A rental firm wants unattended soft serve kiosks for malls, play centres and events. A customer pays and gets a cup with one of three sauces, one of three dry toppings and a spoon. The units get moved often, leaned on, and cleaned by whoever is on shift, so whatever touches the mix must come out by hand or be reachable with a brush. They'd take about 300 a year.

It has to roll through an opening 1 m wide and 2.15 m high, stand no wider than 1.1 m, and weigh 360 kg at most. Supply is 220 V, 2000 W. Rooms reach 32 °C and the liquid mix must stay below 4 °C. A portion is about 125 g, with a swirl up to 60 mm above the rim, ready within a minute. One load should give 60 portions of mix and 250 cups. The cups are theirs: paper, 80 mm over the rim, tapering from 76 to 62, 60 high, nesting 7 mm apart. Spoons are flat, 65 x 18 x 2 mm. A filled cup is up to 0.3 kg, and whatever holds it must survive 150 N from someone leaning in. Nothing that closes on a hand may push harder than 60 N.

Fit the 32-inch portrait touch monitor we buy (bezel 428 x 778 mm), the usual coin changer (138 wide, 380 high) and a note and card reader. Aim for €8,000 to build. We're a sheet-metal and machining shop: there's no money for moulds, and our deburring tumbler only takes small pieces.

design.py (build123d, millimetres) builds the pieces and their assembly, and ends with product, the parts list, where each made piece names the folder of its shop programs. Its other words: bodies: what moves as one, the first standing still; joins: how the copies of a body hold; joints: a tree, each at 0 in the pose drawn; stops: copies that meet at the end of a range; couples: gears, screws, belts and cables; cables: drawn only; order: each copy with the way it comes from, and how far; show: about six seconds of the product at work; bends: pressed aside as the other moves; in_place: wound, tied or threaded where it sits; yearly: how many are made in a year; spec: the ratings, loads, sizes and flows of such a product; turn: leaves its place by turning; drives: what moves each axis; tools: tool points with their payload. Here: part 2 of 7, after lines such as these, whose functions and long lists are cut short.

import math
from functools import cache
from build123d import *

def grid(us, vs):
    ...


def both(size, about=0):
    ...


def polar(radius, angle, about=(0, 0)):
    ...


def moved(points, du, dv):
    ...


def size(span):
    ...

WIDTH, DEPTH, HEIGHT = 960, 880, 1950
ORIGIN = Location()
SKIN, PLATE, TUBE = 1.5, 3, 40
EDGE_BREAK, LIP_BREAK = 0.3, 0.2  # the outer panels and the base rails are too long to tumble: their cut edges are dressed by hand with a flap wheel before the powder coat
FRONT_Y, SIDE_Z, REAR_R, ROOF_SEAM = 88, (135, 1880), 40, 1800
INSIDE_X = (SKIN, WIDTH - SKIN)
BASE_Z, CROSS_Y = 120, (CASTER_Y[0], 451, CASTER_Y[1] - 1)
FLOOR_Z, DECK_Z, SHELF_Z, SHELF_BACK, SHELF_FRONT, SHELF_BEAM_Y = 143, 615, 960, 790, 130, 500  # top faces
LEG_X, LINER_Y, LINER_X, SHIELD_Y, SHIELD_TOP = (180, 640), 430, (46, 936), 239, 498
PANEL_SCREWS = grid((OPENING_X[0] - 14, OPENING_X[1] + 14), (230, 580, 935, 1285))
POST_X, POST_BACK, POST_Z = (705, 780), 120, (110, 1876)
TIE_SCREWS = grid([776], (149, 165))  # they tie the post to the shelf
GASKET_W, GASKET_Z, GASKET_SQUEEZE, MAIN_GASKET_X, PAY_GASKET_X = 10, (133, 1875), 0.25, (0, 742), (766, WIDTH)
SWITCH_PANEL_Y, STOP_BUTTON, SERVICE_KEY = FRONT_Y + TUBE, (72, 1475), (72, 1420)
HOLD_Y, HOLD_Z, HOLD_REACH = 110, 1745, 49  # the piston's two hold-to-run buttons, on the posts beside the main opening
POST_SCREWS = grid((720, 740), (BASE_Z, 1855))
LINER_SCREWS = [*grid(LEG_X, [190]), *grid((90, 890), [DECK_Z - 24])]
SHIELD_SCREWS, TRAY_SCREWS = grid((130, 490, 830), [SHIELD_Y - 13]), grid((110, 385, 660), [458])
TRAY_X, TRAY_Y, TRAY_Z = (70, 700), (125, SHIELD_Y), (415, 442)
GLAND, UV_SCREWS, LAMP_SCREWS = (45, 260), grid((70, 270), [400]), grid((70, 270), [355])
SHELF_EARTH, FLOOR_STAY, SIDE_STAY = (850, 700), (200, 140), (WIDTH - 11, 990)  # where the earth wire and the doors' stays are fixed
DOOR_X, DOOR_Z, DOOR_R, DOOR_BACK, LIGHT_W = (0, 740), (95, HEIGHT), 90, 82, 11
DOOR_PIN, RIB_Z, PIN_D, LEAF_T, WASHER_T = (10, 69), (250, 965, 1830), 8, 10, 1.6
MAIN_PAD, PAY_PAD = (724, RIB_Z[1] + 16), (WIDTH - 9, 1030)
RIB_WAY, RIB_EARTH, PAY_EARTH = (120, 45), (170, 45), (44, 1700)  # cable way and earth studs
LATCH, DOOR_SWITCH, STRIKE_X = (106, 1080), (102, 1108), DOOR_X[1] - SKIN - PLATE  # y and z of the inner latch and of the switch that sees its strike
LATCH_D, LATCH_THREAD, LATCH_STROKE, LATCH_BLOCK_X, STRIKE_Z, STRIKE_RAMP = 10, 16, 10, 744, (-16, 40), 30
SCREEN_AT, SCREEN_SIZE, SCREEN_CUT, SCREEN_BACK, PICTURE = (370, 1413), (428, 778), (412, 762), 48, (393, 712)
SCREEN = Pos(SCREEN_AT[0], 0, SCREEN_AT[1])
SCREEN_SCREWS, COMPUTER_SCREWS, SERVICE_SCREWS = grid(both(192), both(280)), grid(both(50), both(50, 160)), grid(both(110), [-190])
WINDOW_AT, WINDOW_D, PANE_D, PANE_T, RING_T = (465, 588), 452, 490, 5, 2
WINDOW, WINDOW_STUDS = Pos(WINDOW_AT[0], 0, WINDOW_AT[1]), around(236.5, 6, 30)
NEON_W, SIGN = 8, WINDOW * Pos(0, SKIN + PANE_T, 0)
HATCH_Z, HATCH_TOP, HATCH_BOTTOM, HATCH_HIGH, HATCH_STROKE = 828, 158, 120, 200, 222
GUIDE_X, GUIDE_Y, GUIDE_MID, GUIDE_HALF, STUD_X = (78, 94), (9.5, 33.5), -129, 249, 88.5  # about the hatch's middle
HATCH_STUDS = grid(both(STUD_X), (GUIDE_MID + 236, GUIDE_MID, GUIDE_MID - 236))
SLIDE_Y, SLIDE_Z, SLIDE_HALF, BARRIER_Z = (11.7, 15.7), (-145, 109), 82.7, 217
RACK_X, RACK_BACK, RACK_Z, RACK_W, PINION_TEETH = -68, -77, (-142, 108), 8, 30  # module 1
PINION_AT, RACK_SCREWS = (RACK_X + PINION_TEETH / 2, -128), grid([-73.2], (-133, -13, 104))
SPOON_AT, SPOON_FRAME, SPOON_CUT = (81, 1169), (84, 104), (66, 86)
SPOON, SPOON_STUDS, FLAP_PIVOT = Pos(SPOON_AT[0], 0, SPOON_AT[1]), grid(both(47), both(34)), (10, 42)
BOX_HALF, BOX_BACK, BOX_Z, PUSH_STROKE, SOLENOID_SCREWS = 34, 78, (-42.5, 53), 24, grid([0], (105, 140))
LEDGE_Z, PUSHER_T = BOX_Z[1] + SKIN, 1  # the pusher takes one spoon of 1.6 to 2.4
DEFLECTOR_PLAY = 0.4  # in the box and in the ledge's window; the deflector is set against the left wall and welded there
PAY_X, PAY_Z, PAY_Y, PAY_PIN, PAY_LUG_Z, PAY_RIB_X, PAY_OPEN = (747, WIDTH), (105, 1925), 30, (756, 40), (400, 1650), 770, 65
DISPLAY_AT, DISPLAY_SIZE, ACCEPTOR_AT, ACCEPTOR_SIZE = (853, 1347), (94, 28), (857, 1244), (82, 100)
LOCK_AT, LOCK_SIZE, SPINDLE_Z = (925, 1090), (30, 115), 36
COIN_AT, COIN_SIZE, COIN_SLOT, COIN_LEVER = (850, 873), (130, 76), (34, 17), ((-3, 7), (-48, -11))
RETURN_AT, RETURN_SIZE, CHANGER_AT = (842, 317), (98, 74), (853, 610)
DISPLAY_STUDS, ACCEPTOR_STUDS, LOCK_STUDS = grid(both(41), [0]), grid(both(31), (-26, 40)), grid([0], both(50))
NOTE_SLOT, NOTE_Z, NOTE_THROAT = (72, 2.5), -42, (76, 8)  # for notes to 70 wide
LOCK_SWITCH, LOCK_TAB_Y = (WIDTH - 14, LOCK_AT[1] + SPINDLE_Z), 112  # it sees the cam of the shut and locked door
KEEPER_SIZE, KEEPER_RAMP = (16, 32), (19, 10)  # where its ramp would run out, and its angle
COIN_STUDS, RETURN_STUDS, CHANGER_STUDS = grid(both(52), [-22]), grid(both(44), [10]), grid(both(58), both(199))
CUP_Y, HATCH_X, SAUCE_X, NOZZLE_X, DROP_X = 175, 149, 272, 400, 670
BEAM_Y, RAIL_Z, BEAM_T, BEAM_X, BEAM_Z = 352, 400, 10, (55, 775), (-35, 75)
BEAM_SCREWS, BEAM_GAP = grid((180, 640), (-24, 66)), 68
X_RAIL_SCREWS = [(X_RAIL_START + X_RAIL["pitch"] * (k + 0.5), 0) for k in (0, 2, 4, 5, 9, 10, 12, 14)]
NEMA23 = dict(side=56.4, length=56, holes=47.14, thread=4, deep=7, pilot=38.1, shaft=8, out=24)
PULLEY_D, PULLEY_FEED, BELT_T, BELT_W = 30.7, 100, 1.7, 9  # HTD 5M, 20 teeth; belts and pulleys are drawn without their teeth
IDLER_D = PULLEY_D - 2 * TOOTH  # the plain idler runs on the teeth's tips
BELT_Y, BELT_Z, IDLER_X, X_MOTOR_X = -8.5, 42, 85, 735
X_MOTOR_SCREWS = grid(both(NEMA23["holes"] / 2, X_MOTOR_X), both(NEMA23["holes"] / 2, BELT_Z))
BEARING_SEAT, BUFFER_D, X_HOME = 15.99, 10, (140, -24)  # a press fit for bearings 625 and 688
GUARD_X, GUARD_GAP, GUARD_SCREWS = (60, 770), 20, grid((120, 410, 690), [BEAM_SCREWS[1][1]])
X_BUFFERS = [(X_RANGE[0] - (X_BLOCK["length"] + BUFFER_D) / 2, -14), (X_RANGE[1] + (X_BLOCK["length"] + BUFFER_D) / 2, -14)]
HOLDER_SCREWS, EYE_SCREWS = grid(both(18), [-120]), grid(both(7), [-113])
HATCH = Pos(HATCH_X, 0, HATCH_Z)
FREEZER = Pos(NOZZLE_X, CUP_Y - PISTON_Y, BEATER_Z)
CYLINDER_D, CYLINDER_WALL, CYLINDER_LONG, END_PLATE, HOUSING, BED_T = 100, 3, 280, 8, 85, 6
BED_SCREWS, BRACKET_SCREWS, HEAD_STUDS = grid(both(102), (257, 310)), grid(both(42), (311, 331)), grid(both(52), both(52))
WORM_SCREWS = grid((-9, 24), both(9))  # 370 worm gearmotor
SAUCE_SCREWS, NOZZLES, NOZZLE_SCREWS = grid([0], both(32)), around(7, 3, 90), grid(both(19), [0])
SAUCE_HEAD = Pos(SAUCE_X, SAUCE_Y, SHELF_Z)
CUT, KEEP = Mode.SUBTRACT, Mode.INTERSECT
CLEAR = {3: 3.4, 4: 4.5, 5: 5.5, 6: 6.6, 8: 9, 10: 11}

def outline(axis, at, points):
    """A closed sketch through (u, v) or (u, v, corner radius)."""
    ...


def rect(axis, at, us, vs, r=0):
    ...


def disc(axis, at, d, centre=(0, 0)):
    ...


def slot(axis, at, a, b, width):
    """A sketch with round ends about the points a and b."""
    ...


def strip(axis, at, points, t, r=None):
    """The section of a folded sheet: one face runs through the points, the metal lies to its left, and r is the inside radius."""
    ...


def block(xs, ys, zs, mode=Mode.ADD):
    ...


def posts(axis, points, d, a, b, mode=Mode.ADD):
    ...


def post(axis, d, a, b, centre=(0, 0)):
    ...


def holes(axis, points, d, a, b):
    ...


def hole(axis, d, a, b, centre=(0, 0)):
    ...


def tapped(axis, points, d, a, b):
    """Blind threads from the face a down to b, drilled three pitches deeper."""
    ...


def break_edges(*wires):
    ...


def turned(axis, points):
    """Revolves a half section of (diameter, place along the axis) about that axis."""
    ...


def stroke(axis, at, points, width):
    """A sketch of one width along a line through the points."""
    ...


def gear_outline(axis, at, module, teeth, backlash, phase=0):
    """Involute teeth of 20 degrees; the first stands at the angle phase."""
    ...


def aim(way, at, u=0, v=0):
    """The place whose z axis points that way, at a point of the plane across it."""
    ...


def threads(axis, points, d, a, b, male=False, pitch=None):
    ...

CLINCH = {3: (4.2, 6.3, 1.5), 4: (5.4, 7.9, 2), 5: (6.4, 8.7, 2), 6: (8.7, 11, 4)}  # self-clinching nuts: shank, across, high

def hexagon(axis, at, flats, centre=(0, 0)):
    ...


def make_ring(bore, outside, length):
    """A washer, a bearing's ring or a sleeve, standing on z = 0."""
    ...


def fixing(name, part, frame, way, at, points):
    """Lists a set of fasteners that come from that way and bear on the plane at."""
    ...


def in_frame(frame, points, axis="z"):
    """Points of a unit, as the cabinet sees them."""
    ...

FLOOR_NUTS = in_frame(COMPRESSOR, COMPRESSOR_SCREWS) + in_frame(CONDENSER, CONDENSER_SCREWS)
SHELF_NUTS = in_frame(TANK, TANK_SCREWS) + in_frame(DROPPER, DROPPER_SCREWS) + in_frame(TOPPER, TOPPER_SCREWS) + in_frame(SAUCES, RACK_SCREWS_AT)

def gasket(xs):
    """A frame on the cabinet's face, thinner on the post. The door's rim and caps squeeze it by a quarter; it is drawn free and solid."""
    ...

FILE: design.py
def make_main_door_gasket():
    with BuildPart() as seal:
        gasket(MAIN_GASKET_X)
        block((POST_X[0], STRIKE_X + PLATE), (0, FRONT_Y), (LATCH[1] + STRIKE_Z[0] - 4, LATCH[1] + STRIKE_Z[1] + 4), CUT)
    return seal.part


def make_payment_door_gasket():
    with BuildPart() as seal:
        gasket(PAY_GASKET_X)
        block((WIDTH - GASKET_W, WIDTH), (0, FRONT_Y), both(9, PAY_PAD[1]), CUT)
        hole("y", 12, 0, FRONT_Y, SIDE_STAY)
        block(both(3.5, SIDE_STAY[0]), (0, FRONT_Y), (SIDE_STAY[1] - 90, SIDE_STAY[1]), CUT)
    return seal.part


def make_payment_hinge_leaf():
    root, touch = FRONT_Y - PLATE - PAY_PIN[1], polar(PAY_PIN[1] - PAY_Y - SKIN, 270 - PAY_OPEN)
    heel, toe = polar(12, 180 - PAY_OPEN, touch), polar(-4.2, 180 - PAY_OPEN, touch)
    with BuildPart() as leaf:  # its slanted edge stops the open door
        extrude(outline("z", 0, [(*toe, 7), (7.5, toe[1], 7), (7.5, root), (heel[0], root), (*heel, 3)]), LEAF_T)
        hole("z", PIN_D + 0.5, 0, LEAF_T)
    return leaf.part


def make_lift_stop():
    with BuildPart() as stop:  # stands over the shut payment door's lug, so that it can't be lifted off its pins
        block((0, 10), (-33, 0), (0, 10))
    return stop.part


def make_lock_keeper():
    toe, slope = KEEPER_RAMP[0], math.tan(math.radians(KEEPER_RAMP[1]))
    with BuildPart() as keeper:  # doubles the flange where the lock's cam bears; the cam climbs its ramp, and draws the door onto the gasket
        block((0, KEEPER_SIZE[0]), both(KEEPER_SIZE[1] / 2), (0, PLATE))
        extrude(outline("x", 0, [(toe, 0), (toe, PLATE), (toe - PLATE / slope, PLATE)]), KEEPER_SIZE[0], mode=CUT)
    return keeper.part


def make_lock_switch_tab():
    with BuildPart() as tab:
        extrude(rect("y", 0, (LOCK_SWITCH[0] - 12, INSIDE_X[1]), both(15, LOCK_SWITCH[1])), PLATE)
        hole("y", 8, 0, PLATE, LOCK_SWITCH)
    return tab.part


def make_switch_panel():
    with BuildPart() as panel:  # just inside the main door
        extrude(rect("y", 0, (14, STOP_BUTTON[0] + 26), (SERVICE_KEY[1] - 26, STOP_BUTTON[1] + 26), 4), PLATE)
        holes("y", [STOP_BUTTON, SERVICE_KEY], 22.4, 0, PLATE)  # IEC 60947-5-1, size 22
    return panel.part


def make_stop_button():
    with BuildPart() as button:
        turned("z", [(0, -40), (20, -40), (20, -14), (22, -14), (22, 0), (29, 0), (29, 10), (18, 10), (18, 18), (40, 18), (40, 28, 6), (0, 28)])
    return button.part


def make_service_key():
    with BuildPart() as switch:
        turned("z", [(0, -40), (20, -40), (20, -14), (22, -14), (22, 0), (29, 0), (29, 10, 2), (0, 10)])
        block(both(1), both(4), (2, 10), CUT)
    return switch.part


def make_hold_plate():
    with BuildPart() as plate:  # its edge at x = 0 is welded to a post
        extrude(rect("y", 0, (0, 75), both(26), 4), PLATE)
        hole("y", 22.4, 0, PLATE, (HOLD_REACH, 0))
    return plate.part


def make_hold_button():
    with BuildPart() as button:
        turned("z", [(0, -40), (20, -40), (20, -14), (22, -14), (22, 0), (29, 0), (29, 10), (22, 10), (22, 14, 2), (0, 14)])
    return button.part


HINGES = [*(Pos(*DOOR_PIN, z) for z in RIB_Z), *(Pos(*PAY_PIN, z) for z in PAY_LUG_Z)]


def make_hinge_pin():
    shank = PIN_D + 0.08
    with BuildPart() as pin:  # pressed into the door; the door lifts off when it stands open
        turned("z", [(0, -16), (PIN_D - 2, -16), (PIN_D, -14), (PIN_D, -0.3), (shank, 0), (shank, PLATE), (13, PLATE), (13, PLATE + 3), (12, PLATE + 3.5), (0, PLATE + 3.5)])
    return pin.part


def make_latch_body():
    long = POST_X[1] - LATCH_BLOCK_X
    with BuildPart() as body:
        post("z", LATCH_THREAD, -long, 0)
        extrude(hexagon("z", 0, 19), 8)
        hole("z", LATCH_D + 0.06, -long, 8)
    return body.part


def make_latch_pin():
    tip = STRIKE_X - 4 - POST_X[1]
    with BuildPart() as pin:
        turned("z", [(0, tip), (LATCH_D - 2, tip), (LATCH_D, tip + 1), (LATCH_D, 8), (16, 8), (25, 18), (25, 26, 2), (0, 26)])
    return pin.part


def make_bumper(high, grip, d=12):
    with BuildPart() as bumper:
        turned("z", [(0, high), (d, high), (d, 0), (5, 0), (5, -grip), (6.4, -grip), (4, -grip - 4), (0, -grip - 4)])
    return bumper.part


def make_cord_gland():
    with BuildPart() as gland:
        post("z", 20, -10, 0)
        extrude(hexagon("z", 0, 24), 6)
        turned("z", [(0, 6), (22, 6), (22, 18, 4), (0, 18)])
        hole("z", 10.4, -10, 18)
    return gland.part


def make_gland_nut():
    with BuildPart() as nut:
        extrude(hexagon("z", 0, 26), 6)
        hole("z", 20, 0, 6)
    return nut.part


# ======================================================================================================================
# Serving chamber
# ======================================================================================================================
def make_liner():
    zs, back = (FLOOR_Z + 1, SHELF_Z - 5), LINER_Y + 1
    with BuildPart() as liner:
        extrude(strip("z", zs[0], [(LINER_X[1], 140), (LINER_X[1], back), (LINER_X[0], back), (LINER_X[0], 140)], 1), size(zs))
        extrude(rect("y", LINER_Y, both(HOUSING + 2, NOZZLE_X), (DECK_Z - 1, SHELF_Z + 10), 1), 1, mode=CUT)  # the freezer stands in this slot
        holes("y", LINER_SCREWS, CLEAR[5], LINER_Y, back)
        holes("y", moved(BEAM_SCREWS, 0, RAIL_Z), CLEAR[6], LINER_Y, back)
        holes("y", LINER_WAYS, 32, LINER_Y, back)
    return liner.part


LINER_WAYS = [(420, 320), (760, 520), (760, 880)]


def make_grommet(d, grip):
    with BuildPart() as grommet:
        turned("z", [(d - 6, -3), (d + 6, -3), (d + 6, 0), (d, 0), (d, grip), (d + 1.4, grip), (d, grip + 3), (d - 6, grip + 3)])
    return grommet.part


def make_shield():
    back = SHIELD_Y + SKIN
    with BuildPart() as shield:
        extrude(strip("x", LINER_X[0] + 4, [(SHIELD_Y - 22, FLOOR_Z), (back, FLOOR_Z), (back, SHIELD_TOP), (SHIELD_Y - 12, SHIELD_TOP)], SKIN), size(LINER_X) - 8)
        holes("z", SHIELD_SCREWS, CLEAR[5], FLOOR_Z, FLOOR_Z + SKIN)
        holes("y", TRAY_SCREWS, CLINCH[4][0], SHIELD_Y, back)
    return shield.part


def make_drip_tray():
    (x0, x1), (y0, y1), (z0, z1) = TRAY_X, TRAY_Y, TRAY_Z
    with BuildPart() as tray:  # the corners are TIG welded shut; the beads that fill them are left out
        extrude(strip("x", x0 + 2.5, [(y0, z1), (y0, z0), (y1, z0), (y1, TRAY_SCREWS[0][1] + 9)], 1), x1 - x0 - 5)
        extrude(strip("y", y0 + 2.5, [(x0, z1), (x0, z0), (x1, z0), (x1, z1)], 1), y1 - y0 - 5)
        holes("y", TRAY_SCREWS, CLEAR[4], y1 - 1, y1)
        hole("z", 16.2, z0, z0 + 1, DRAIN)
    return tray.part


DRAIN = (NOZZLE_X, 160)


def make_drain_spigot():
    with BuildPart() as spigot:
        turned("z", [(14, -110), (16, -110), (16, 0), (14, 0)])
    return spigot.part


def make_bin(wide, deep, high, wall):
    with BuildPart() as box:
        extrude(rect("z", 0, both(wide / 2), both(deep / 2), 10), high)
        extrude(rect("z", wall, both(wide / 2 - wall), both(deep / 2 - wall), 10 - wall), high, mode=CUT)
    return box.part


def make_lamp(screws):
    (x0, y), (x1, _) = screws
    with BuildPart() as lamp:
        block((x0 - 8, x1 + 8), both(12, y), (-2, 0))
        for x in (x0 + 18, x1 - 18):
            block(both(8, x), both(12, y), (-32, -2))
        post("x", 16, x0 + 18, x1 - 18, (y, -20))
        holes("z", screws, CLEAR[4], -2, 0)
    return lamp.part


fixing("panel nuts", "Clinch nut M4", ORIGIN, "-y", DEPTH - SKIN, PANEL_SCREWS)
fixing("panel", "Security screw M4x6", ORIGIN, "+y", DEPTH + SKIN, PANEL_SCREWS)
fixing("post nuts", "Clinch nut M5", ORIGIN, "+y", FRONT_Y + SKIN, [p for p in POST_SCREWS if p[1] > BASE_Z])
fixing("post", "Button screw M5x10", ORIGIN, "-y", FRONT_Y - PLATE, POST_SCREWS)
fixing("floor nuts", "Clinch nut M6", ORIGIN, "-z", FLOOR_Z - PLATE, FLOOR_NUTS)
fixing("shield nuts", "Clinch nut M5", ORIGIN, "-z", FLOOR_Z - PLATE, [*SHIELD_SCREWS, FLOOR_STAY])
fixing("bed nuts", "Clinch nut M6", ORIGIN, "-z", DECK_Z - PLATE, in_frame(FREEZER, BED_SCREWS))
fixing("liner nuts", "Clinch nut M5", ORIGIN, "+y", LINER_Y + 1 + PLATE, LINER_SCREWS[2:])
fixing("shelf nuts", "Clinch nut M5", ORIGIN, "-z", SHELF_Z - PLATE, SHELF_NUTS)
fixing("tie nuts", "Clinch nut M5", ORIGIN, "+z", SHELF_Z, TIE_SCREWS)
fixing("tie", "Button screw M5x8", ORIGIN, "-z", SHELF_Z - 2 * PLATE, TIE_SCREWS)
fixing("nozzle nuts", "Clinch nut M4", SAUCE_HEAD, "-z", -PLATE, NOZZLE_SCREWS)
fixing("lamp nuts", "Clinch nut M4", ORIGIN, "+z", SHELF_Z, UV_SCREWS + LAMP_SCREWS)
fixing("tray nuts", "Clinch nut M4", ORIGIN, "+y", SHIELD_Y + SKIN, TRAY_SCREWS)
fixing("liner", "Button screw M5x8", ORIGIN, "-y", LINER_Y, LINER_SCREWS)
fixing("shield", "Button screw M5x8", ORIGIN, "+z", FLOOR_Z + SKIN, SHIELD_SCREWS)
fixing("stay", "Button screw M5x8", ORIGIN, "+z", FLOOR_Z + 1, [FLOOR_STAY])
fixing("tray", "Button screw M4x6", ORIGIN, "-y", SHIELD_Y - 1, TRAY_SCREWS)
fixing("lamps", "Button screw M4x8", ORIGIN, "-z", SHELF_Z - PLATE - 2, UV_SCREWS + LAMP_SCREWS)

# ======================================================================================================================
# Main door: a skin in a rolled rim, laser welded and ground flush
# ======================================================================================================================
def hatch_outline(grow=0):
    top, bottom, half = HATCH_TOP / 2 + grow, HATCH_BOTTOM / 2 + grow, HATCH_HIGH / 2 + grow
    return [(-bottom, -half, 10 + grow), (bottom, -half, 10 + grow), (top, half, 10 + grow), (-top, half, 10 + grow)]


def about(at, sizes):
    return both(sizes[0] / 2, at[0]), both(sizes[1] / 2, at[1])


SIGN_LEAD = (DOOR_X[0] + 7, 1500)  # the edge light's lead


def make_door_skin(dressed=True):
    with BuildPart() as skin:
        extrude(rect("y", 0, DOOR_X, DOOR_Z, DOOR_R), SKIN)
        if dressed:
            break_edges(skin.faces().sort_by(Axis.Y)[0].outer_wire())
        extrude(rect("y", 0, *about(SCREEN_AT, SCREEN_CUT), 2), SKIN, mode=CUT)
        hole("y", WINDOW_D, 0, SKIN, WINDOW_AT)
        extrude(outline("y", 0, moved(hatch_outline(3.3), HATCH_X, HATCH_Z)), SKIN, mode=CUT)
        extrude(rect("y", 0, *about(SPOON_AT, SPOON_CUT), 2), SKIN, mode=CUT)
        hole("y", 5, 0, SKIN, SIGN_LEAD)
        holes("y", moved(WINDOW_STUDS, *WINDOW_AT) + moved(HATCH_STUDS, HATCH_X, HATCH_Z) + moved(SPOON_STUDS, *SPOON_AT), 4, 0, SKIN)  # flush studs under the paint
    return skin.part


DOOR_MIDDLE = Pos(sum(DOOR_X) / 2, 0, sum(DOOR_Z) / 2)


def make_door_rim(dressed=True):
    x, z, r = size(DOOR_X) / 2, size(DOOR_Z) / 2, DOOR_R - SKIN
    with BuildPart() as rim:
        extrude(strip("y", SKIN, [(0, -z), (x, -z, r), (x, z, r), (0, z)], SKIN), DOOR_BACK - SKIN)
        if dressed:
            chamfer(rim.edges().group_by(Axis.Y)[-1].filter_by(lambda edge: edge.length > 2 * SKIN), EDGE_BREAK)
    return rim.part


def make_door_rib():
    """Stiffens the door and hangs it on a hinge pin."""
    xs = (SKIN, DOOR_X[1] - SKIN)
    with BuildPart() as rib:
        extrude(strip("x", xs[0], [(SKIN, 0), (DOOR_BACK, 0), (DOOR_BACK, 26)], PLATE), size(xs))
        block((0, 50), (DOOR_BACK - 2 * PLATE - 1, DOOR_BACK), (0, 30), CUT)
        block((xs[0], 30), (DOOR_BACK - 2 * PLATE - 1, DOOR_BACK - 2), (0, PLATE))
        hole("z", PIN_D, 0, PLATE, DOOR_PIN)
        hole("z", 22, 0, PLATE, RIB_WAY)
        hole("z", 5, 0, PLATE, RIB_EARTH)
    return rib.part


def make_strike():
    knee = (PLATE, 14)
    with BuildPart() as strike:  # its ramp pushes the plunger back as the door shuts
        extrude(strip("z", STRIKE_Z[0], [(PLATE, -70), knee, polar(17, 90 + STRIKE_RAMP, knee)], PLATE), size(STRIKE_Z))
        block((-20, PLATE), (6, 40), (-STRIKE_Z[0], STRIKE_Z[1]), CUT)  # the ramp passes under the door switch
        extrude(slot("x", 0, (-0.5, -3), (-0.5, 3), LATCH_D + 1.5), PLATE, mode=CUT)  # takes up the welded door's sag
    return strike.part


CAP_Z = DOOR_Z[1] - DOOR_R + 2  # the doors reach past roof and floor; caps shut them behind from here up, and likewise below


def make_door_cap():
    with BuildPart() as cap:
        extrude(rect("y", 0, (SKIN, DOOR_X[1] - SKIN), (DOOR_Z[0], DOOR_Z[1] - SKIN), DOOR_R - SKIN), SKIN)
        block(DOOR_X, (0, SKIN), (0, CAP_Z), CUT)
    return cap.part


def cap_places(zs):
    return [Pos(0, DOOR_BACK - SKIN, 0), Pos(0, DOOR_BACK, sum(zs)) * Rot(180, 0, 0)]


def make_edge_light():
    x, z = size(DOOR_X) / 2 - 1, size(DOOR_Z) / 2 - 1
    with BuildPart() as light:
        extrude(rect("y", -5, both(x), both(z), DOOR_R - 1), 5)
        extrude(rect("y", -5, both(x - LIGHT_W), both(z - LIGHT_W), DOOR_R - 1 - LIGHT_W), 5, mode=CUT)
        fillet(light.faces().sort_by(Axis.Y)[0].edges(), 3)
    return light.part


def make_screen():
    with BuildPart() as screen:
        extrude(rect("y", -5, *about((0, 0), SCREEN_SIZE), 1), 5)
        extrude(rect("y", 0, *about((0, 0), (SCREEN_CUT[0] - 1, SCREEN_CUT[1] - 1)), 2), SCREEN_BACK)
        extrude(rect("y", -5, *about((0, -14), PICTURE)), 4, mode=CUT)
        holes("y", SCREEN_SCREWS + COMPUTER_SCREWS + SERVICE_SCREWS, 4, SCREEN_BACK - 9, SCREEN_BACK)
    return screen.part


def make_screen_glass():
    with BuildPart() as glass:
        extrude(rect("y", -4, *about((0, -14), PICTURE)), 3)
    return glass.part


def make_screen_bracket():
    web = SCREEN_CUT[0] / 2 + 2
    with BuildPart() as bracket:  # draws the bezel against the skin
        extrude(strip("z", -300, [(web - 26, SCREEN_BACK + 2), (web + 2, SCREEN_BACK + 2), (web + 2, SKIN + 2), (web + 16, SKIN + 2)][::-1], 2), 600)
        holes("y", [p for p in SCREEN_SCREWS if p[0] > 0], CLEAR[4], SCREEN_BACK, SCREEN_BACK + 2)
    return bracket.part


def make_computer():
    z = COMPUTER_SCREWS[0][1] + 50
    with BuildPart() as computer:
        extrude(rect("y", 0, both(85), both(58, z), 3), 2)
        extrude(rect("y", 2, both(85), both(43, z), 3), 28)
        for x in (-70, -25, 25, 70):
            block(both(9, x), (10, 20), (z - 47, z - 43))  # sockets
        holes("y", COMPUTER_SCREWS, CLEAR[4], 0, 2)
    return computer.part


def make_service_panel():
    with BuildPart() as panel:
        extrude(rect("y", 0, both(118), both(12), 3), 2)
        extrude(rect("y", 0, both(102), both(72), 5), 32)
        extrude(rect("y", 30, both(78), both(44)), 2, mode=CUT)
        holes("y", [(x, 0) for x, _ in SERVICE_SCREWS], CLEAR[4], 0, 2)
    return panel.part


def make_service_screen():
    with BuildPart() as glass:
        extrude(rect("y", 0, both(78), both(44)), 1)
    return glass.part


def make_window_pane():
    with BuildPart() as pane:
        post("y", PANE_D, 0, PANE_T)
        holes("y", WINDOW_STUDS, 6, 0, PANE_T)
    return pane.part


def make_window_clamp_ring():
    with BuildPart() as ring:
        turned("y", [(WINDOW_D + 4, 0), (PANE_D, 0), (PANE_D, RING_T), (WINDOW_D + 4, RING_T)])
        holes("y", WINDOW_STUDS, CLEAR[4], 0, RING_T)
    return ring.part


def make_window_trim():
    with BuildPart() as trim:
        turned("y", [(WINDOW_D, -2), (WINDOW_D + 12, -2), (WINDOW_D + 12, 0), (WINDOW_D, 0)])
    return trim.part


def make_neon(lines):
    with BuildPart() as neon:
        for line in lines:
            extrude(stroke("y", 0, line, NEON_W), 10)
    return neon.part


SWIRL = [[(-32, 38), (10, 36, 60), (90, 52, 18), (88, 8, 16), (-104, 8, 26), (-98, 64, 40), (-52, 90)], [(-36, 70), (10, 74, 80), (66, 106, 17), (77, 66, 20), (66, 49)],
         [(-51, 84), (-55, 110, 20), (-12, 127, 25), (16, 108)], [(13, 111), (21, 138, 30), (6, 163)], [(7, 164), (42, 138, 40), (43, 102, 22), (31, 88)]]
DRIP = [[(-2, -5), (115, -5, 28), (115, -64, 28), (56, -64, 10), (56, -103, 19), (16, -103, 19), (16, -64, 10), (-2, -64)], [(2, -5), (-115, -5, 28), (-115, -64, 28), (2, -64)]]
RAYS = [(-42, 147, 85), (-64, 129, 128), (-84, 102, 175)]
RAY_ROOTS = [ray[:2] for ray in RAYS]
NEON_LINKS = [((-84, -64), (-104, -84)), ((-40, -5), (-40, 8)), *zip([SWIRL[2][0], *RAY_ROOTS[:0:-1]], RAY_ROOTS[::-1])]  # thin leads from stroke to stroke


# ======================================================================================================================
# Hatch: slides down behind the skin, by worm gearmotor, pinion and rack
# ======================================================================================================================
def make_hatch_frame():
    with BuildPart() as frame:
        extrude(rect("y", SKIN, both(GUIDE_X[1]), (GUIDE_MID - 7, GUIDE_MID + GUIDE_HALF), 4), GUIDE_Y[0] - SKIN)
        extrude(outline("y", -0.5, hatch_outline(3)), SKIN + 0.5)
        extrude(outline("y", -1, hatch_outline()), 12, mode=CUT)
        holes("y", [p for p in HATCH_STUDS if p[1] >= GUIDE_MID], CLEAR[4], SKIN, GUIDE_Y[0])
    return frame.part


def make_hatch_guide():
    middle, end = sum(SLIDE_Y) / 2, SLIDE_Z[1] - GUIDE_MID - 0.9
    with BuildPart() as guide:  # the groove's ends stop the hatch
        block(GUIDE_X, GUIDE_Y, both(GUIDE_HALF))
        extrude(slot("x", GUIDE_X[0], (middle, -end), (middle, end), size(SLIDE_Y) + 0.4), 5, mode=CUT)
        holes("y", [(x, z - GUIDE_MID) for x, z in HATCH_STUDS if x > 0], CLEAR[4], *GUIDE_Y)
        tapped("y", [(STUD_X, at + z) for at in (*both(BARRIER_Z), *both(HATCH_STROKE / 2)) for z, _ in EYE_SCREWS], 3, GUIDE_Y[1], GUIDE_Y[1] - 8)
    return guide.part


def make_guide_spacer():
    with BuildPart() as spacer:
        turned("z", [(CLEAR[4], 0), (10, 0), (10, GUIDE_Y[0] - SKIN), (CLEAR[4], GUIDE_Y[0] - SKIN)])
    return spacer.part


def make_hatch():
    with BuildPart() as hatch:
        extrude(rect("y", SLIDE_Y[0], both(SLIDE_HALF), SLIDE_Z, 1), size(SLIDE_Y))
        holes("y", RACK_SCREWS, CLEAR[3], *SLIDE_Y)
    return hatch.part


RACK_GAPS = [PINION_AT[1] + math.pi * k for k in range(-3, 75)]


def make_hatch_rack():
    slope = math.tan(math.radians(20))
    gap = [(-1.25, 1.25 * slope - math.pi / 4), (1.1, -1.1 * slope - math.pi / 4), (1.1, 1.1 * slope + math.pi / 4), (-1.25, math.pi / 4 - 1.25 * slope)]
    with BuildPart() as rack:
        block((RACK_BACK, RACK_X + 1), (SLIDE_Y[1], SLIDE_Y[1] + RACK_W), RACK_Z)
        extrude([outline("y", SLIDE_Y[1], moved(gap, RACK_X, z)) for z in RACK_GAPS], RACK_W, mode=CUT)
        holes("y", RACK_SCREWS, 3, SLIDE_Y[1], SLIDE_Y[1] + RACK_W)
    return rack.part


HATCH_DRIVE = HATCH * aim("-y", GUIDE_Y[1] + 2, *PINION_AT)
PINION_HUB, PINION_FACE = (4.5, 12), (12, 19.3)


def make_hatch_pinion(teeth=True):
    with BuildPart() as pinion:
        post("z", 18, *PINION_HUB)
        extrude(gear_outline("z", PINION_FACE[0], 1, PINION_TEETH, 0.15) if teeth else disc("z", PINION_FACE[0], PINION_TEETH + 2), size(PINION_FACE))
        hole("z", 6.05, PINION_HUB[0], PINION_FACE[1])
        hole("x", 3, 0, 9, (0, 8))
    return pinion.part


def make_hatch_motor_plate():
    y = GUIDE_Y[1]
    with BuildPart() as plate:
        extrude(rect("y", y, both(GUIDE_X[1]), (PINION_AT[1] - 26, PINION_AT[1] + 22), 4), 2)
        hole("y", 12.2, y, y + 2, PINION_AT)
        holes("y", moved(WORM_SCREWS, *PINION_AT), CLEAR[3], y, y + 2)
        holes("y", [p for p in HATCH_STUDS if p[1] == GUIDE_MID], CLEAR[4], y, y + 2)
    return plate.part


def make_worm_motor():
    with BuildPart() as motor:
        extrude(rect("z", -25, (-15, 31), both(16), 3), 25)
        post("z", 12, 0, 1.5)
        post("x", 24.4, 31, 62, (0, -12.6))
        block((62, 68), both(6), (-18, -8))  # keyed socket
        hole("z", 6.06, -23, 2)
        hole("z", 20.6, -16.1, -7.9)
        holes("z", WORM_SCREWS, 3, -6, 0)
    return motor.part


def make_worm_output():
    with BuildPart() as output:
        post("z", 6, -22, 18)
        post("z", 20, -16, -8)
        block((2.5, 4), both(4), (3, 18), CUT)  # the flat
    return output.part


def make_sensing_edge():
    half = GUIDE_X[0] - 1
    with BuildPart() as edge:  # stands 12 ahead of the pane's closing edge, and trips after 2
        extrude(outline("x", -half, [(-3, 0), (3, 0), (3, 12, 2.5), (-3, 12, 2.5)]), 2 * half)
    return edge.part


def make_hatch_magnet():
    with BuildPart() as magnet:  # works the upper switch when the hatch is shut, and the lower when it is open
        extrude(rect("y", 0, (-12, 0), both(10), 2), 15)
    return magnet.part


def on_guide(side, z):
    return HATCH * Pos(side * STUD_X, GUIDE_Y[1], GUIDE_MID + z) * Rot(-90, 0, 0) * Rot(0, 0, -90 * side)


BARRIERS, HATCH_SWITCHES = [on_guide(side, BARRIER_Z) for side in (-1, 1)], [on_guide(1, end * HATCH_STROKE / 2) for end in (1, -1)]


# ======================================================================================================================
# Spoon outlet: a solenoid pushes the lowest spoon of a stack off its ledge, and it falls behind the flap
# ======================================================================================================================
def make_spoon_frame():
    with BuildPart() as frame:
        extrude(rect("y", -SKIN, *about((0, 0), SPOON_FRAME), 2), SKIN)
        extrude(rect("y", -SKIN, *about((0, 0), SPOON_CUT), 2), SKIN, mode=CUT)
    return frame.part


def make_spoon_box():
    wall, back = BOX_HALF + SKIN, BOX_BACK + SKIN
    with BuildPart() as box:
        extrude(strip("z", BOX_Z[0], [(54, 2 * SKIN), (wall, 2 * SKIN), (wall, back), (-wall, back), (-wall, 2 * SKIN), (-54, 2 * SKIN)], SKIN), size(BOX_Z))
        holes("y", SPOON_STUDS, CLEAR[4], SKIN, 2 * SKIN)
        hole("x", CLINCH[3][0], -wall, wall, FLAP_PIVOT)
    return box.part


def make_spoon_floor():
    with BuildPart() as floor:  # just over the sill, so that a fingertip draws the spoon out
        extrude(rect("z", 0, both(BOX_HALF + 3), (SKIN + 0.2, BOX_BACK + 3), 1), SKIN)
    return floor.part


def make_spoon_ledge():
    with BuildPart() as ledge:
        extrude(outline("z", 0, [(-44, SKIN + 0.2, 1), (44, SKIN + 0.2, 1), (44, 82, 4), (20, 96, 4), (20, 155, 4), (-20, 155, 4), (-20, 96, 4), (-44, 82, 4)]), SKIN)
        extrude(rect("z", 0, both(BOX_HALF), (-5, 38), 1), SKIN, mode=CUT)
        holes("z", SOLENOID_SCREWS, CLEAR[3], 0, SKIN)
    return ledge.part


def make_spoon_deflector():
    with BuildPart() as deflector:  # stops the flying spoon, and tips it down behind the flap
        extrude(rect("z", 0, (-BOX_HALF, BOX_HALF - DEFLECTOR_PLAY), (-16, 0)), SKIN)
    return deflector.part


def make_spoon_gate_strip():
    with BuildPart() as gate:  # as thick as one spoon and a half
        extrude(rect("z", 0, both(4), both(16), 1), PLATE)
    return gate.part


def make_spoon_magazine():
    with BuildPart() as magazine:  # for 200 flat spoons 65 x 18 x 2
        extrude(rect("z", 0, both(BOX_HALF + 1), both(12.5), 3), 400)
        extrude(rect("z", 0, both(BOX_HALF - 0.5), both(11), 1.5), 400, mode=CUT)
    return magazine.part


PLUNGER_Y, PLUNGER_Z = 92, LEDGE_Z + 13


def make_spoon_pusher():
    with BuildPart() as pusher:
        extrude(strip("x", -20, [(61, LEDGE_Z + 0.2), (PLUNGER_Y, LEDGE_Z + 0.2), (PLUNGER_Y, PLUNGER_Z + 7)], PUSHER_T), 40)
        hole("y", CLEAR[4], PLUNGER_Y - PUSHER_T, PLUNGER_Y, (0, PLUNGER_Z))
    return pusher.part


def make_solenoid():
    with BuildPart() as solenoid:
        extrude(rect("y", PLUNGER_Y + 3, both(15), both(13, PLUNGER_Z), 1.5), 58)
        hole("y", 10.06, PLUNGER_Y, PLUNGER_Y + 58, (0, PLUNGER_Z))
        holes("z", SOLENOID_SCREWS, 3, LEDGE_Z, LEDGE_Z + 6)
    return solenoid.part


def make_plunger():
    with BuildPart() as plunger:
        turned("z", [(4, 0), (10, 0), (10, 58), (0, 58), (0, 10), (4, 10)])
    return plunger.part


def make_spoon_flap():
    half = BOX_HALF - 0.5
    with BuildPart() as flap:
        extrude(rect("y", -3, both(half), (BOX_Z[0] + 1 - FLAP_PIVOT[1], 5), 2), 6)
        for side in (-1, 1):
            hole("x", 4, side * half, side * (half - 8))
    return flap.part


# ======================================================================================================================
# Payment door
# ======================================================================================================================
def on_pay(at):
    return Pos(at[0], PAY_Y, at[1])


FRONT_STUDS = moved(DISPLAY_STUDS, *DISPLAY_AT) + moved(LOCK_STUDS, *LOCK_AT) + moved(COIN_STUDS, *COIN_AT)
LOCK_STAY = moved(LOCK_STUDS, *LOCK_AT)[0]  # the lock's lower stud also holds the door's stay
PAY_CUTS = [(DISPLAY_AT, (68, 20)), (ACCEPTOR_AT, (48, 64)), ((ACCEPTOR_AT[0], ACCEPTOR_AT[1] + NOTE_Z), (NOTE_THROAT[0] + 1, NOTE_THROAT[1] + 1)),
            (LOCK_AT, (22, 88)), ((COIN_AT[0] + COIN_SLOT[0], COIN_AT[1] + COIN_SLOT[1]), (26, 38)), (RETURN_AT, (76, 54))]


def make_payment_skin(dressed=True):
    (_, x1), (z0, z1), gap = PAY_X, PAY_Z, PAY_X[0] - DOOR_X[1]
    with BuildPart() as skin:
        extrude(outline("y", PAY_Y, [(722, z0), (x1, z0, DOOR_R), (x1, z1, DOOR_R), (722, z1)]), SKIN)
        extrude(rect("y", PAY_Y, (-gap, PAY_X[0]), (DOOR_Z[0] - gap, DOOR_Z[1] + gap), DOOR_R + gap), SKIN, mode=CUT)  # it follows the main door's corners
        if dressed:
            break_edges(skin.faces().sort_by(Axis.Y)[0].outer_wire())
        extrude([rect("y", PAY_Y, *about(at, sizes), 2) for at, sizes in PAY_CUTS], SKIN, mode=CUT)
        holes("y", moved(RETURN_STUDS, *RETURN_AT), CLEAR[3], PAY_Y, PAY_Y + SKIN)
        holes("y", moved(ACCEPTOR_STUDS, *ACCEPTOR_AT) + FRONT_STUDS, CLEAR[4], PAY_Y, PAY_Y + SKIN)
        holes("y", moved(CHANGER_STUDS, *CHANGER_AT), 4, PAY_Y, PAY_Y + SKIN)  # flush studs under the paint
    return skin.part


def make_payment_rim(dressed=True):
    (x0, x1), (z0, z1), r = PAY_X, PAY_Z, DOOR_R - SKIN
    with BuildPart() as rim:
        extrude(strip("y", PAY_Y + SKIN, [(x0, z0), (x1, z0, r), (x1, z1, r), (x0, z1)], SKIN), DOOR_BACK - PAY_Y - SKIN)
        if dressed:
            free = rim.edges().group_by(Axis.Y)[-1] + rim.edges().group_by(Axis.X)[0]
            chamfer(free.filter_by(lambda edge: edge.length > 2 * SKIN), EDGE_BREAK)
    return rim.part


def make_payment_rib():
    with BuildPart() as rib:
        extrude(rect("x", 0, (PAY_Y + SKIN, DOOR_BACK - SKIN), (PAY_Z[0] + SKIN, PAY_Z[1] - SKIN)), SKIN)
        block((0, SKIN), (DOOR_BACK - SKIN, DOOR_BACK), (sum(PAY_Z) - CAP_Z + 0.5, CAP_Z - 0.5))  # between the caps it meets the gasket
        hole("x", 5, 0, SKIN, PAY_EARTH)
    return rib.part


def make_payment_cap():
    x, top = PAY_X[1] - SKIN, PAY_Z[1] - SKIN
    with BuildPart() as cap:
        extrude(outline("y", 0, [(PAY_X[0], PAY_Z[0]), (x, PAY_Z[0]), (x, top, DOOR_R - SKIN), (PAY_X[0], top)]), SKIN)
        block(PAY_X, (0, SKIN), (0, CAP_Z), CUT)
    return cap.part

def make_payment_lug():
    front, rib = PAY_Y + SKIN - PAY_PIN[1], PAY_RIB_X - PAY_PIN[0]
    with BuildPart() as lug:
        extrude(outline("z", 0, [(-8, front), (rib, front), (rib, 32), (-8, 8, 6)]), PLATE)
        hole("z", PIN_D, 0, PLATE)
    return lug.part


def make_coin_chute():
    with BuildPart() as chute:  # coins fall from the slot to the changer, and from the changer to the cup
        extrude(strip("z", 0, [(20, SKIN), (20, 38), (-20, 38), (-20, SKIN)], SKIN), 60)
    return chute.part


CHUTES = [(COIN_AT[0] + COIN_SLOT[0] - 8, CHANGER_AT[1] + 192), (RETURN_AT[0], CHANGER_AT[1] - 252)]


def make_cash_chute():
    with BuildPart() as chute:  # the changer's overflow slides down it into the cash box
        extrude(strip("x", -37, [(38, 58), (38, 42), (78, 12)], SKIN), 95)
    return chute.part


def studs(points, d, length):
    posts("y", points, d, 0, length)


def note_slot(front, back):
    extrude(rect("y", front, *about((0, NOTE_Z), NOTE_SLOT)), back - front, mode=CUT)


def make_display():
    with BuildPart() as display:
        extrude(rect("y", -6, *about((0, 0), DISPLAY_SIZE), 6), 6)
        extrude(rect("y", -6, both(38), both(7), 2), 2, mode=CUT)
        extrude(rect("y", 0, both(33.5), both(9.5), 2), 20)
        studs(DISPLAY_STUDS, 4, 9)
    return display.part


def make_display_window():
    with BuildPart() as pane:
        extrude(rect("y", -5.5, both(38), both(7), 2), 1.5)
    return pane.part


def make_acceptor_base():
    with BuildPart() as base:
        extrude(rect("y", -16, *about((0, 0), ACCEPTOR_SIZE), 6), 16)
        extrude(rect("y", 0, both(23.5), both(31.5), 2), SKIN)
        extrude(rect("y", -29, both(19), both(28, 2), 2), 13)
        extrude(rect("y", -30.5, both(23), both(32, 2), 2), 1.5)  # the card reader's face holds the bezel
        studs(ACCEPTOR_STUDS, 4, 11)
        extrude(rect("y", 0, *about((0, NOTE_Z), NOTE_THROAT), 2), SKIN)  # the throat passes through the door
        note_slot(-16, SKIN)
    return base.part


def make_acceptor_bezel():
    with BuildPart() as bezel:
        extrude(rect("y", -33, *about((0, 0), ACCEPTOR_SIZE), 6), 17)
        chamfer(bezel.faces().sort_by(Axis.Y)[0].edges(), 4)
        extrude(rect("y", -33, both(28), both(37, 2), 3), 1.5, mode=CUT)
        extrude(rect("y", -33, both(23), both(32, 2), 2), 4, mode=CUT)
        extrude(rect("y", -29, both(19), both(28, 2), 2), 13, mode=CUT)
        note_slot(-33, -16)
        hole("y", 4, -33, -31, (0, 42.5))
    return bezel.part


def make_note_stacker():
    with BuildPart() as stacker:
        extrude(rect("y", 0, both(41), both(48), 3), 2)
        extrude(outline("x", -41, [(2, -48), (80, -48, 6), (80, 190, 6), (26, 190, 6), (26, 32), (2, 32)]), 82)
        holes("y", ACCEPTOR_STUDS, CLEAR[4], 0, 2)
        holes("y", ACCEPTOR_STUDS, 13, 2, 80)
        note_slot(0, 70)
    return stacker.part


def make_lock_housing():
    with BuildPart() as housing:
        extrude(rect("y", -4, *about((0, 0), LOCK_SIZE), 3), 4)
        extrude(rect("y", 0, both(10.5), both(43.5), 2), 16)
        post("y", 15, 16, 48, (0, SPINDLE_Z))
        studs(LOCK_STUDS, 4, 9)
        hole("y", 11.06, -4, 48, (0, SPINDLE_Z))
    return housing.part


SPINDLE, CAM_Y, CAM_T = on_pay(LOCK_AT) * Pos(0, 0, SPINDLE_Z), FRONT_Y + SKIN + PLATE + 0.3 - PAY_Y, 5


def make_lock_handle():
    with BuildPart() as handle:
        extrude(rect("y", -10, both(10), (-88, 14), 4), 5.9)
        fillet(handle.faces().sort_by(Axis.Y)[0].edges(), 2)
        post("y", 11, -5, CAM_Y)
        block(both(3.8), (CAM_Y, CAM_Y + CAM_T - 0.2), both(3.8))
        hole("y", 5, CAM_Y - 10, CAM_Y + CAM_T)
        post("y", 14, -11, -10, (0, -74))
        block(both(1), (-11, -6), both(4, -74), CUT)  # keyhole
    return handle.part


def make_lock_cam():
    with BuildPart() as cam:
        extrude(outline("y", 0, [(-9, -9, 8), (29, -9, 6), (29, 9, 6), (-9, 9, 8)]), CAM_T)
        extrude(rect("y", 0, both(3.95), both(3.95)), CAM_T, mode=CUT)
    return cam.part


def make_coin_plate():
    with BuildPart() as plate:
        extrude(rect("y", -6, *about((0, 0), COIN_SIZE), 18), 6)
        post("y", 54, -6, 0, COIN_SLOT)
        fillet(plate.faces().sort_by(Axis.Y)[0].edges(), 2)
        extrude(rect("y", 0, *about(COIN_SLOT, (25, 37)), 2), 30)
        studs(COIN_STUDS, 4, 9)
        block(both(1.7, COIN_SLOT[0]), (-6, 27), both(14, COIN_SLOT[1]), CUT)
        block(both(1.7, COIN_SLOT[0]), (3, 27), (COIN_SLOT[1] - 19, COIN_SLOT[1]), CUT)
        hole("y", 6.06, -6, -3, COIN_LEVER[0])
        hole("y", 9.2, -3, -1, COIN_LEVER[0])
    return plate.part


def make_coin_slot():
    with BuildPart() as mouth:
        turned("z", [(0, 0), (38, 0), (38, 4), (32, 4), (20, 2), (0, 2)])
        block(both(1.7), both(14), (0, 4), CUT)
    return mouth.part


def make_coin_lever():
    (x0, z0), (x1, z1) = COIN_LEVER
    with BuildPart() as lever:
        extrude(outline("y", -12, [(x0 + 4, z0 + 6, 3), (x1 + 18, z1 + 13, 30), (x1 - 12, z1 + 7, 8), (x1 - 5, z1 - 13, 8), (x1 + 20, z1 + 1, 30), (x0 + 7, z0 - 2, 3)]), 5.8)
        post("y", 6, -7, -2.9, (x0, z0))
        post("y", 9, -2.9, -1.1, (x0, z0))
    return lever.part


def make_coin_return_cup():
    x, z = RETURN_SIZE[0] / 2, RETURN_SIZE[1] / 2
    with BuildPart() as cup:
        extrude(outline("y", -5, [(-x, z + 2, 4), (-x, 6 - z, 20), (0, -z - 3, 120), (x, 6 - z, 20), (x, z + 2, 4), (0, z - 5, 150)]), 5)
        extrude(rect("y", 0, both(37.5), both(26.5), 2), 44)
        studs(RETURN_STUDS, 3, 8)
        extrude(outline("x", -35, [(-6, 24), (-6, -20), (4, -24, 6), (41, -24, 16), (41, 24)]), 70, mode=CUT)
        block(both(35), (-1, 1), (-8, 24))  # the flap
        block(both(17), (5, 36), (20, 30), CUT)
    return cup.part


def make_coin_changer():
    with BuildPart() as changer:
        extrude(rect("z", -190, both(69), (0, 62), 3), 380)
        block(both(66), (62, 78), (10, 185))
        posts("z", grid((-52, -26, 0, 26, 52), [66]), 24, -180, 10)
        for x, z in CHANGER_STUDS:
            block(both(7, x), (0, 2), both(9, z))
        holes("y", CHANGER_STUDS, CLEAR[4], 0, 2)
    return changer.part


fixing("screen", "Button screw M4x10", SCREEN, "+y", SCREEN_BACK + 2, SCREEN_SCREWS)
fixing("computer", "Button screw M4x10", SCREEN, "+y", SCREEN_BACK + 2, COMPUTER_SCREWS + SERVICE_SCREWS)
fixing("window studs", "Clinch stud M4x14", WINDOW, "+y", 0, WINDOW_STUDS)
fixing("window", "Nut M4", WINDOW, "+y", SKIN + PANE_T + RING_T, WINDOW_STUDS)
fixing("hatch studs", "Clinch stud M4x40", HATCH, "+y", 0, HATCH_STUDS)
fixing("guides", "Nut M4", HATCH, "+y", GUIDE_Y[1], [p for p in HATCH_STUDS if p[1] != GUIDE_MID])
fixing("hatch drive", "Nut M4", HATCH, "+y", GUIDE_Y[1] + 2, [p for p in HATCH_STUDS if p[1] == GUIDE_MID])
fixing("hatch motor", "Button screw M3x6", HATCH_DRIVE, "+z", 2, WORM_SCREWS)
fixing("pinion", "Set screw M3x6", HATCH_DRIVE, "+x", 8.5, [(0, 8)])
fixing("rack", "Button screw M3x12", HATCH, "-y", SLIDE_Y[0], RACK_SCREWS)
fixing("left barrier", "Cap screw M3x16", BARRIERS[0], "+z", 9, moved(EYE_SCREWS, 0, -EYE_SCREWS[0][1]))
fixing("right barrier", "Cap screw M3x16", BARRIERS[1], "+z", 9, moved(EYE_SCREWS, 0, -EYE_SCREWS[0][1]))
fixing("shut switch", "Cap screw M3x16", HATCH_SWITCHES[0], "+z", 9, moved(EYE_SCREWS, 0, -EYE_SCREWS[0][1]))
fixing("open switch", "Cap screw M3x16", HATCH_SWITCHES[1], "+z", 9, moved(EYE_SCREWS, 0, -EYE_SCREWS[0][1]))
fixing("spoon studs", "Clinch stud M4x10", SPOON, "+y", 0, SPOON_STUDS)
fixing("spoon box", "Nut M4", SPOON, "+y", 2 * SKIN, SPOON_STUDS)
fixing("left pivot nut", "Clinch nut M3", SPOON, "-x", -BOX_HALF - SKIN, [FLAP_PIVOT])
fixing("right pivot nut", "Clinch nut M3", SPOON, "+x", BOX_HALF + SKIN, [FLAP_PIVOT])
fixing("left pivot", "Button screw M3x10", SPOON, "-x", -BOX_HALF - SKIN - CLINCH[3][2], [FLAP_PIVOT])
fixing("right pivot", "Button screw M3x10", SPOON, "+x", BOX_HALF + SKIN + CLINCH[3][2], [FLAP_PIVOT])
fixing("solenoid", "Button screw M3x6", SPOON, "-z", BOX_Z[1], SOLENOID_SCREWS)
fixing("pusher", "Button screw M4x10", SPOON, "-y", PLUNGER_Y - PUSHER_T, [(0, PLUNGER_Z)])
fixing("return cup", "Nut M3", ORIGIN, "+y", PAY_Y + SKIN, moved(RETURN_STUDS, *RETURN_AT))
fixing("fronts", "Nut M4", ORIGIN, "+y", PAY_Y + SKIN, [p for p in FRONT_STUDS if p != LOCK_STAY])
fixing("lock stay", "Nut M4", ORIGIN, "+y", PAY_Y + SKIN + 1, [LOCK_STAY])
fixing("changer studs", "Clinch stud M4x10", on_pay(CHANGER_AT), "+y", 0, CHANGER_STUDS)
fixing("changer", "Nut M4", ORIGIN, "+y", PAY_Y + SKIN + 2, moved(CHANGER_STUDS, *CHANGER_AT) + moved(ACCEPTOR_STUDS, *ACCEPTOR_AT))
fixing("cam", "Button screw M5x10", SPINDLE, "+y", CAM_Y + CAM_T, [(0, 0)])

# ======================================================================================================================
# Cup carrier: X by stepper and toothed belt, Z by stepper and lead screw
# ======================================================================================================================
def make_x_beam():
    with BuildPart() as beam:
        extrude(rect("y", 0, BEAM_X, BEAM_Z, 5), BEAM_T)
        extrude(slot("y", 0, (IDLER_X - 4, BELT_Z), (IDLER_X + 4, BELT_Z), 7.2), BEAM_T, mode=CUT)  # the idler slides to tension the belt
        hole("y", NEMA23["pilot"] + 0.3, 0, BEAM_T, (X_MOTOR_X, BELT_Z))
        holes("y", X_MOTOR_SCREWS, CLEAR[4], 0, BEAM_T)
        holes("y", BEAM_SCREWS, CLEAR[6], 0, BEAM_T)
        holes("y", X_RAIL_SCREWS, 3, 0, BEAM_T)
        holes("y", X_BUFFERS + GUARD_SCREWS, 4, 0, BEAM_T)
        hole("y", 8, 0, BEAM_T, X_HOME)
    return beam.part


def make_beam_spacer():
    with BuildPart() as spacer:
        turned("z", [(CLEAR[6], 0), (19, 0), (20, 0.5), (20, BEAM_GAP - 0.5), (19, BEAM_GAP), (CLEAR[6], BEAM_GAP)])
    return spacer.part


def make_rail(wide, high, length, pitch, count, sunk):
    with BuildPart() as rail:
        block((0, length), (-high, 0), both(wide / 2))
        for side in (-1, 1):
            block((0, length), (1.5 - high, 3.5 - high), both(1, side * wide / 2), CUT)  # ball tracks
        row = [(pitch * (k + 0.5), 0) for k in range(count)]
        holes("y", row, 3.5, -high, 0)
        holes("y", row, 6, -high, sunk - high)
    return rail.part


def make_rail_block(rail, sizes):
    top, ends = -sizes["high"], both(sizes["length"] / 2)
    with BuildPart() as runner:
        block(ends, (top, -sizes["under"]), both(sizes["wide"] / 2))
        block(ends, (-rail["high"] - 0.04, 0), both(rail["wide"] / 2 + 0.04), CUT)
        for side in (-1, 1):
            block(ends, (1.54 - rail["high"], 3.46 - rail["high"]), both(0.96, side * rail["wide"] / 2))  # the rows of balls
        holes("y", grid(both(sizes["holes"] / 2), both(sizes["holes"] / 2)), 3, top, top + sizes["deep"])
    return runner.part


def make_buffer():
    with BuildPart() as buffer:
        turned("z", [(0, -8), (4, -8), (4, 0), (BUFFER_D, 0), (BUFFER_D, 12), (0, 12)])
    return buffer.part


def make_home_sensor():
    with BuildPart() as sensor:
        turned("z", [(0, -36), (6, -36), (6, -32), (8, -32), (8, -2), (6.6, -2), (6.6, 0), (0, 0)])
    return sensor.part


def make_stepper(frame):
    half, back = frame["side"] / 2, -frame["length"]
    with BuildPart() as motor:
        extrude(rect("z", back, both(half), both(half), 4), frame["length"])
        post("z", frame["pilot"], 0, 1.6)
        block(both(8), (-half - 6, -half), (back + 2, back + 12))  # keyed socket
        hole("z", frame["side"] * 0.55 + 0.6, back + 9.9, -9.9)
        hole("z", frame["shaft"] + 0.06, back + 2, 2)
        holes("z", grid(both(frame["holes"] / 2), both(frame["holes"] / 2)), frame["thread"], -frame["deep"], 0)
    return motor.part


def stepper_threads(frame):
    return threads("z", grid(both(frame["holes"] / 2), both(frame["holes"] / 2)), frame["thread"], 0, -frame["deep"])


def make_stepper_rotor(frame):
    with BuildPart() as rotor:
        post("z", frame["shaft"], 3 - frame["length"], frame["out"])
        post("z", frame["side"] * 0.55, 10 - frame["length"], -10)
        block((frame["shaft"] / 2 - 0.5, 6), both(6), (3, frame["out"]), CUT)  # the flat
    return rotor.part


def make_pulley(d=PULLEY_D, flange=35):
    with BuildPart() as pulley:
        turned("z", [(8, -13), (20, -13), (20, -6), (d, -6), (d, 6), (8, 6)])
        for z in (-6, 5):
            turned("z", [(d, z), (flange, z), (flange, z + 1), (d, z + 1)])
        hole("x", 4, 0, 10, (0, -9.5))
    return pulley.part


PULLEY_THREAD = threads("x", [(0, -9.5)], 4, 10, 4)


def make_idler_wheel():
    with BuildPart() as wheel:
        turned("z", [(BEARING_SEAT, -5.5), (17, -6), (35, -6), (35, -5), (IDLER_D, -5), (IDLER_D, 5), (35, 5), (35, 6), (17, 6), (BEARING_SEAT, 5.5)])
    return wheel.part


def make_idler_spacer():
    with BuildPart() as spacer:
        turned("z", [(5.1, 0), (14, 0), (14, 2), (8, 2), (8, -BELT_Y - 5), (5.1, -BELT_Y - 5)])
    return spacer.part


def make_idler_nut_plate():
    with BuildPart() as plate:  # bridges the slot
        extrude(rect("z", 0, both(14), both(14), 2), 5)
        hole("z", 5, 0, 5)
    return plate.part


def make_belt_guard():
    top, front = BEAM_Z[1] + 1, -GUARD_GAP - 1
    with BuildPart() as guard:
        extrude(strip("x", GUARD_X[0], [(BEAM_T, top + 1), (front, top + 1), (front, BELT_Z - 5)], 1), size(GUARD_X))
        holes("y", GUARD_SCREWS, CLEAR[4], front, -GUARD_GAP)
        holes("y", [p for p in BEAM_SCREWS if p[1] > 0], 11, front, -GUARD_GAP)  # the beam's screws pass here
    return guard.part


def make_x_belt():
    with BuildPart() as belt:
        extrude(slot("y", -BELT_W / 2, (IDLER_X, BELT_Z), (X_MOTOR_X, BELT_Z), PULLEY_D + 2 * BELT_T), BELT_W)
        extrude(slot("y", -BELT_W / 2, (IDLER_X, BELT_Z), (X_MOTOR_X, BELT_Z), PULLEY_D), BELT_W, mode=CUT)
        teeth = Pos(IDLER_X, BELT_W / 2, BELT_Z) * Rot(90, 0, 0) * make_ring(IDLER_D, PULLEY_D, BELT_W)
        add(split(teeth, Plane.YZ.offset(IDLER_X), Keep.BOTTOM, mode=Mode.PRIVATE))  # the teeth round the idler, as one band
    return belt.part
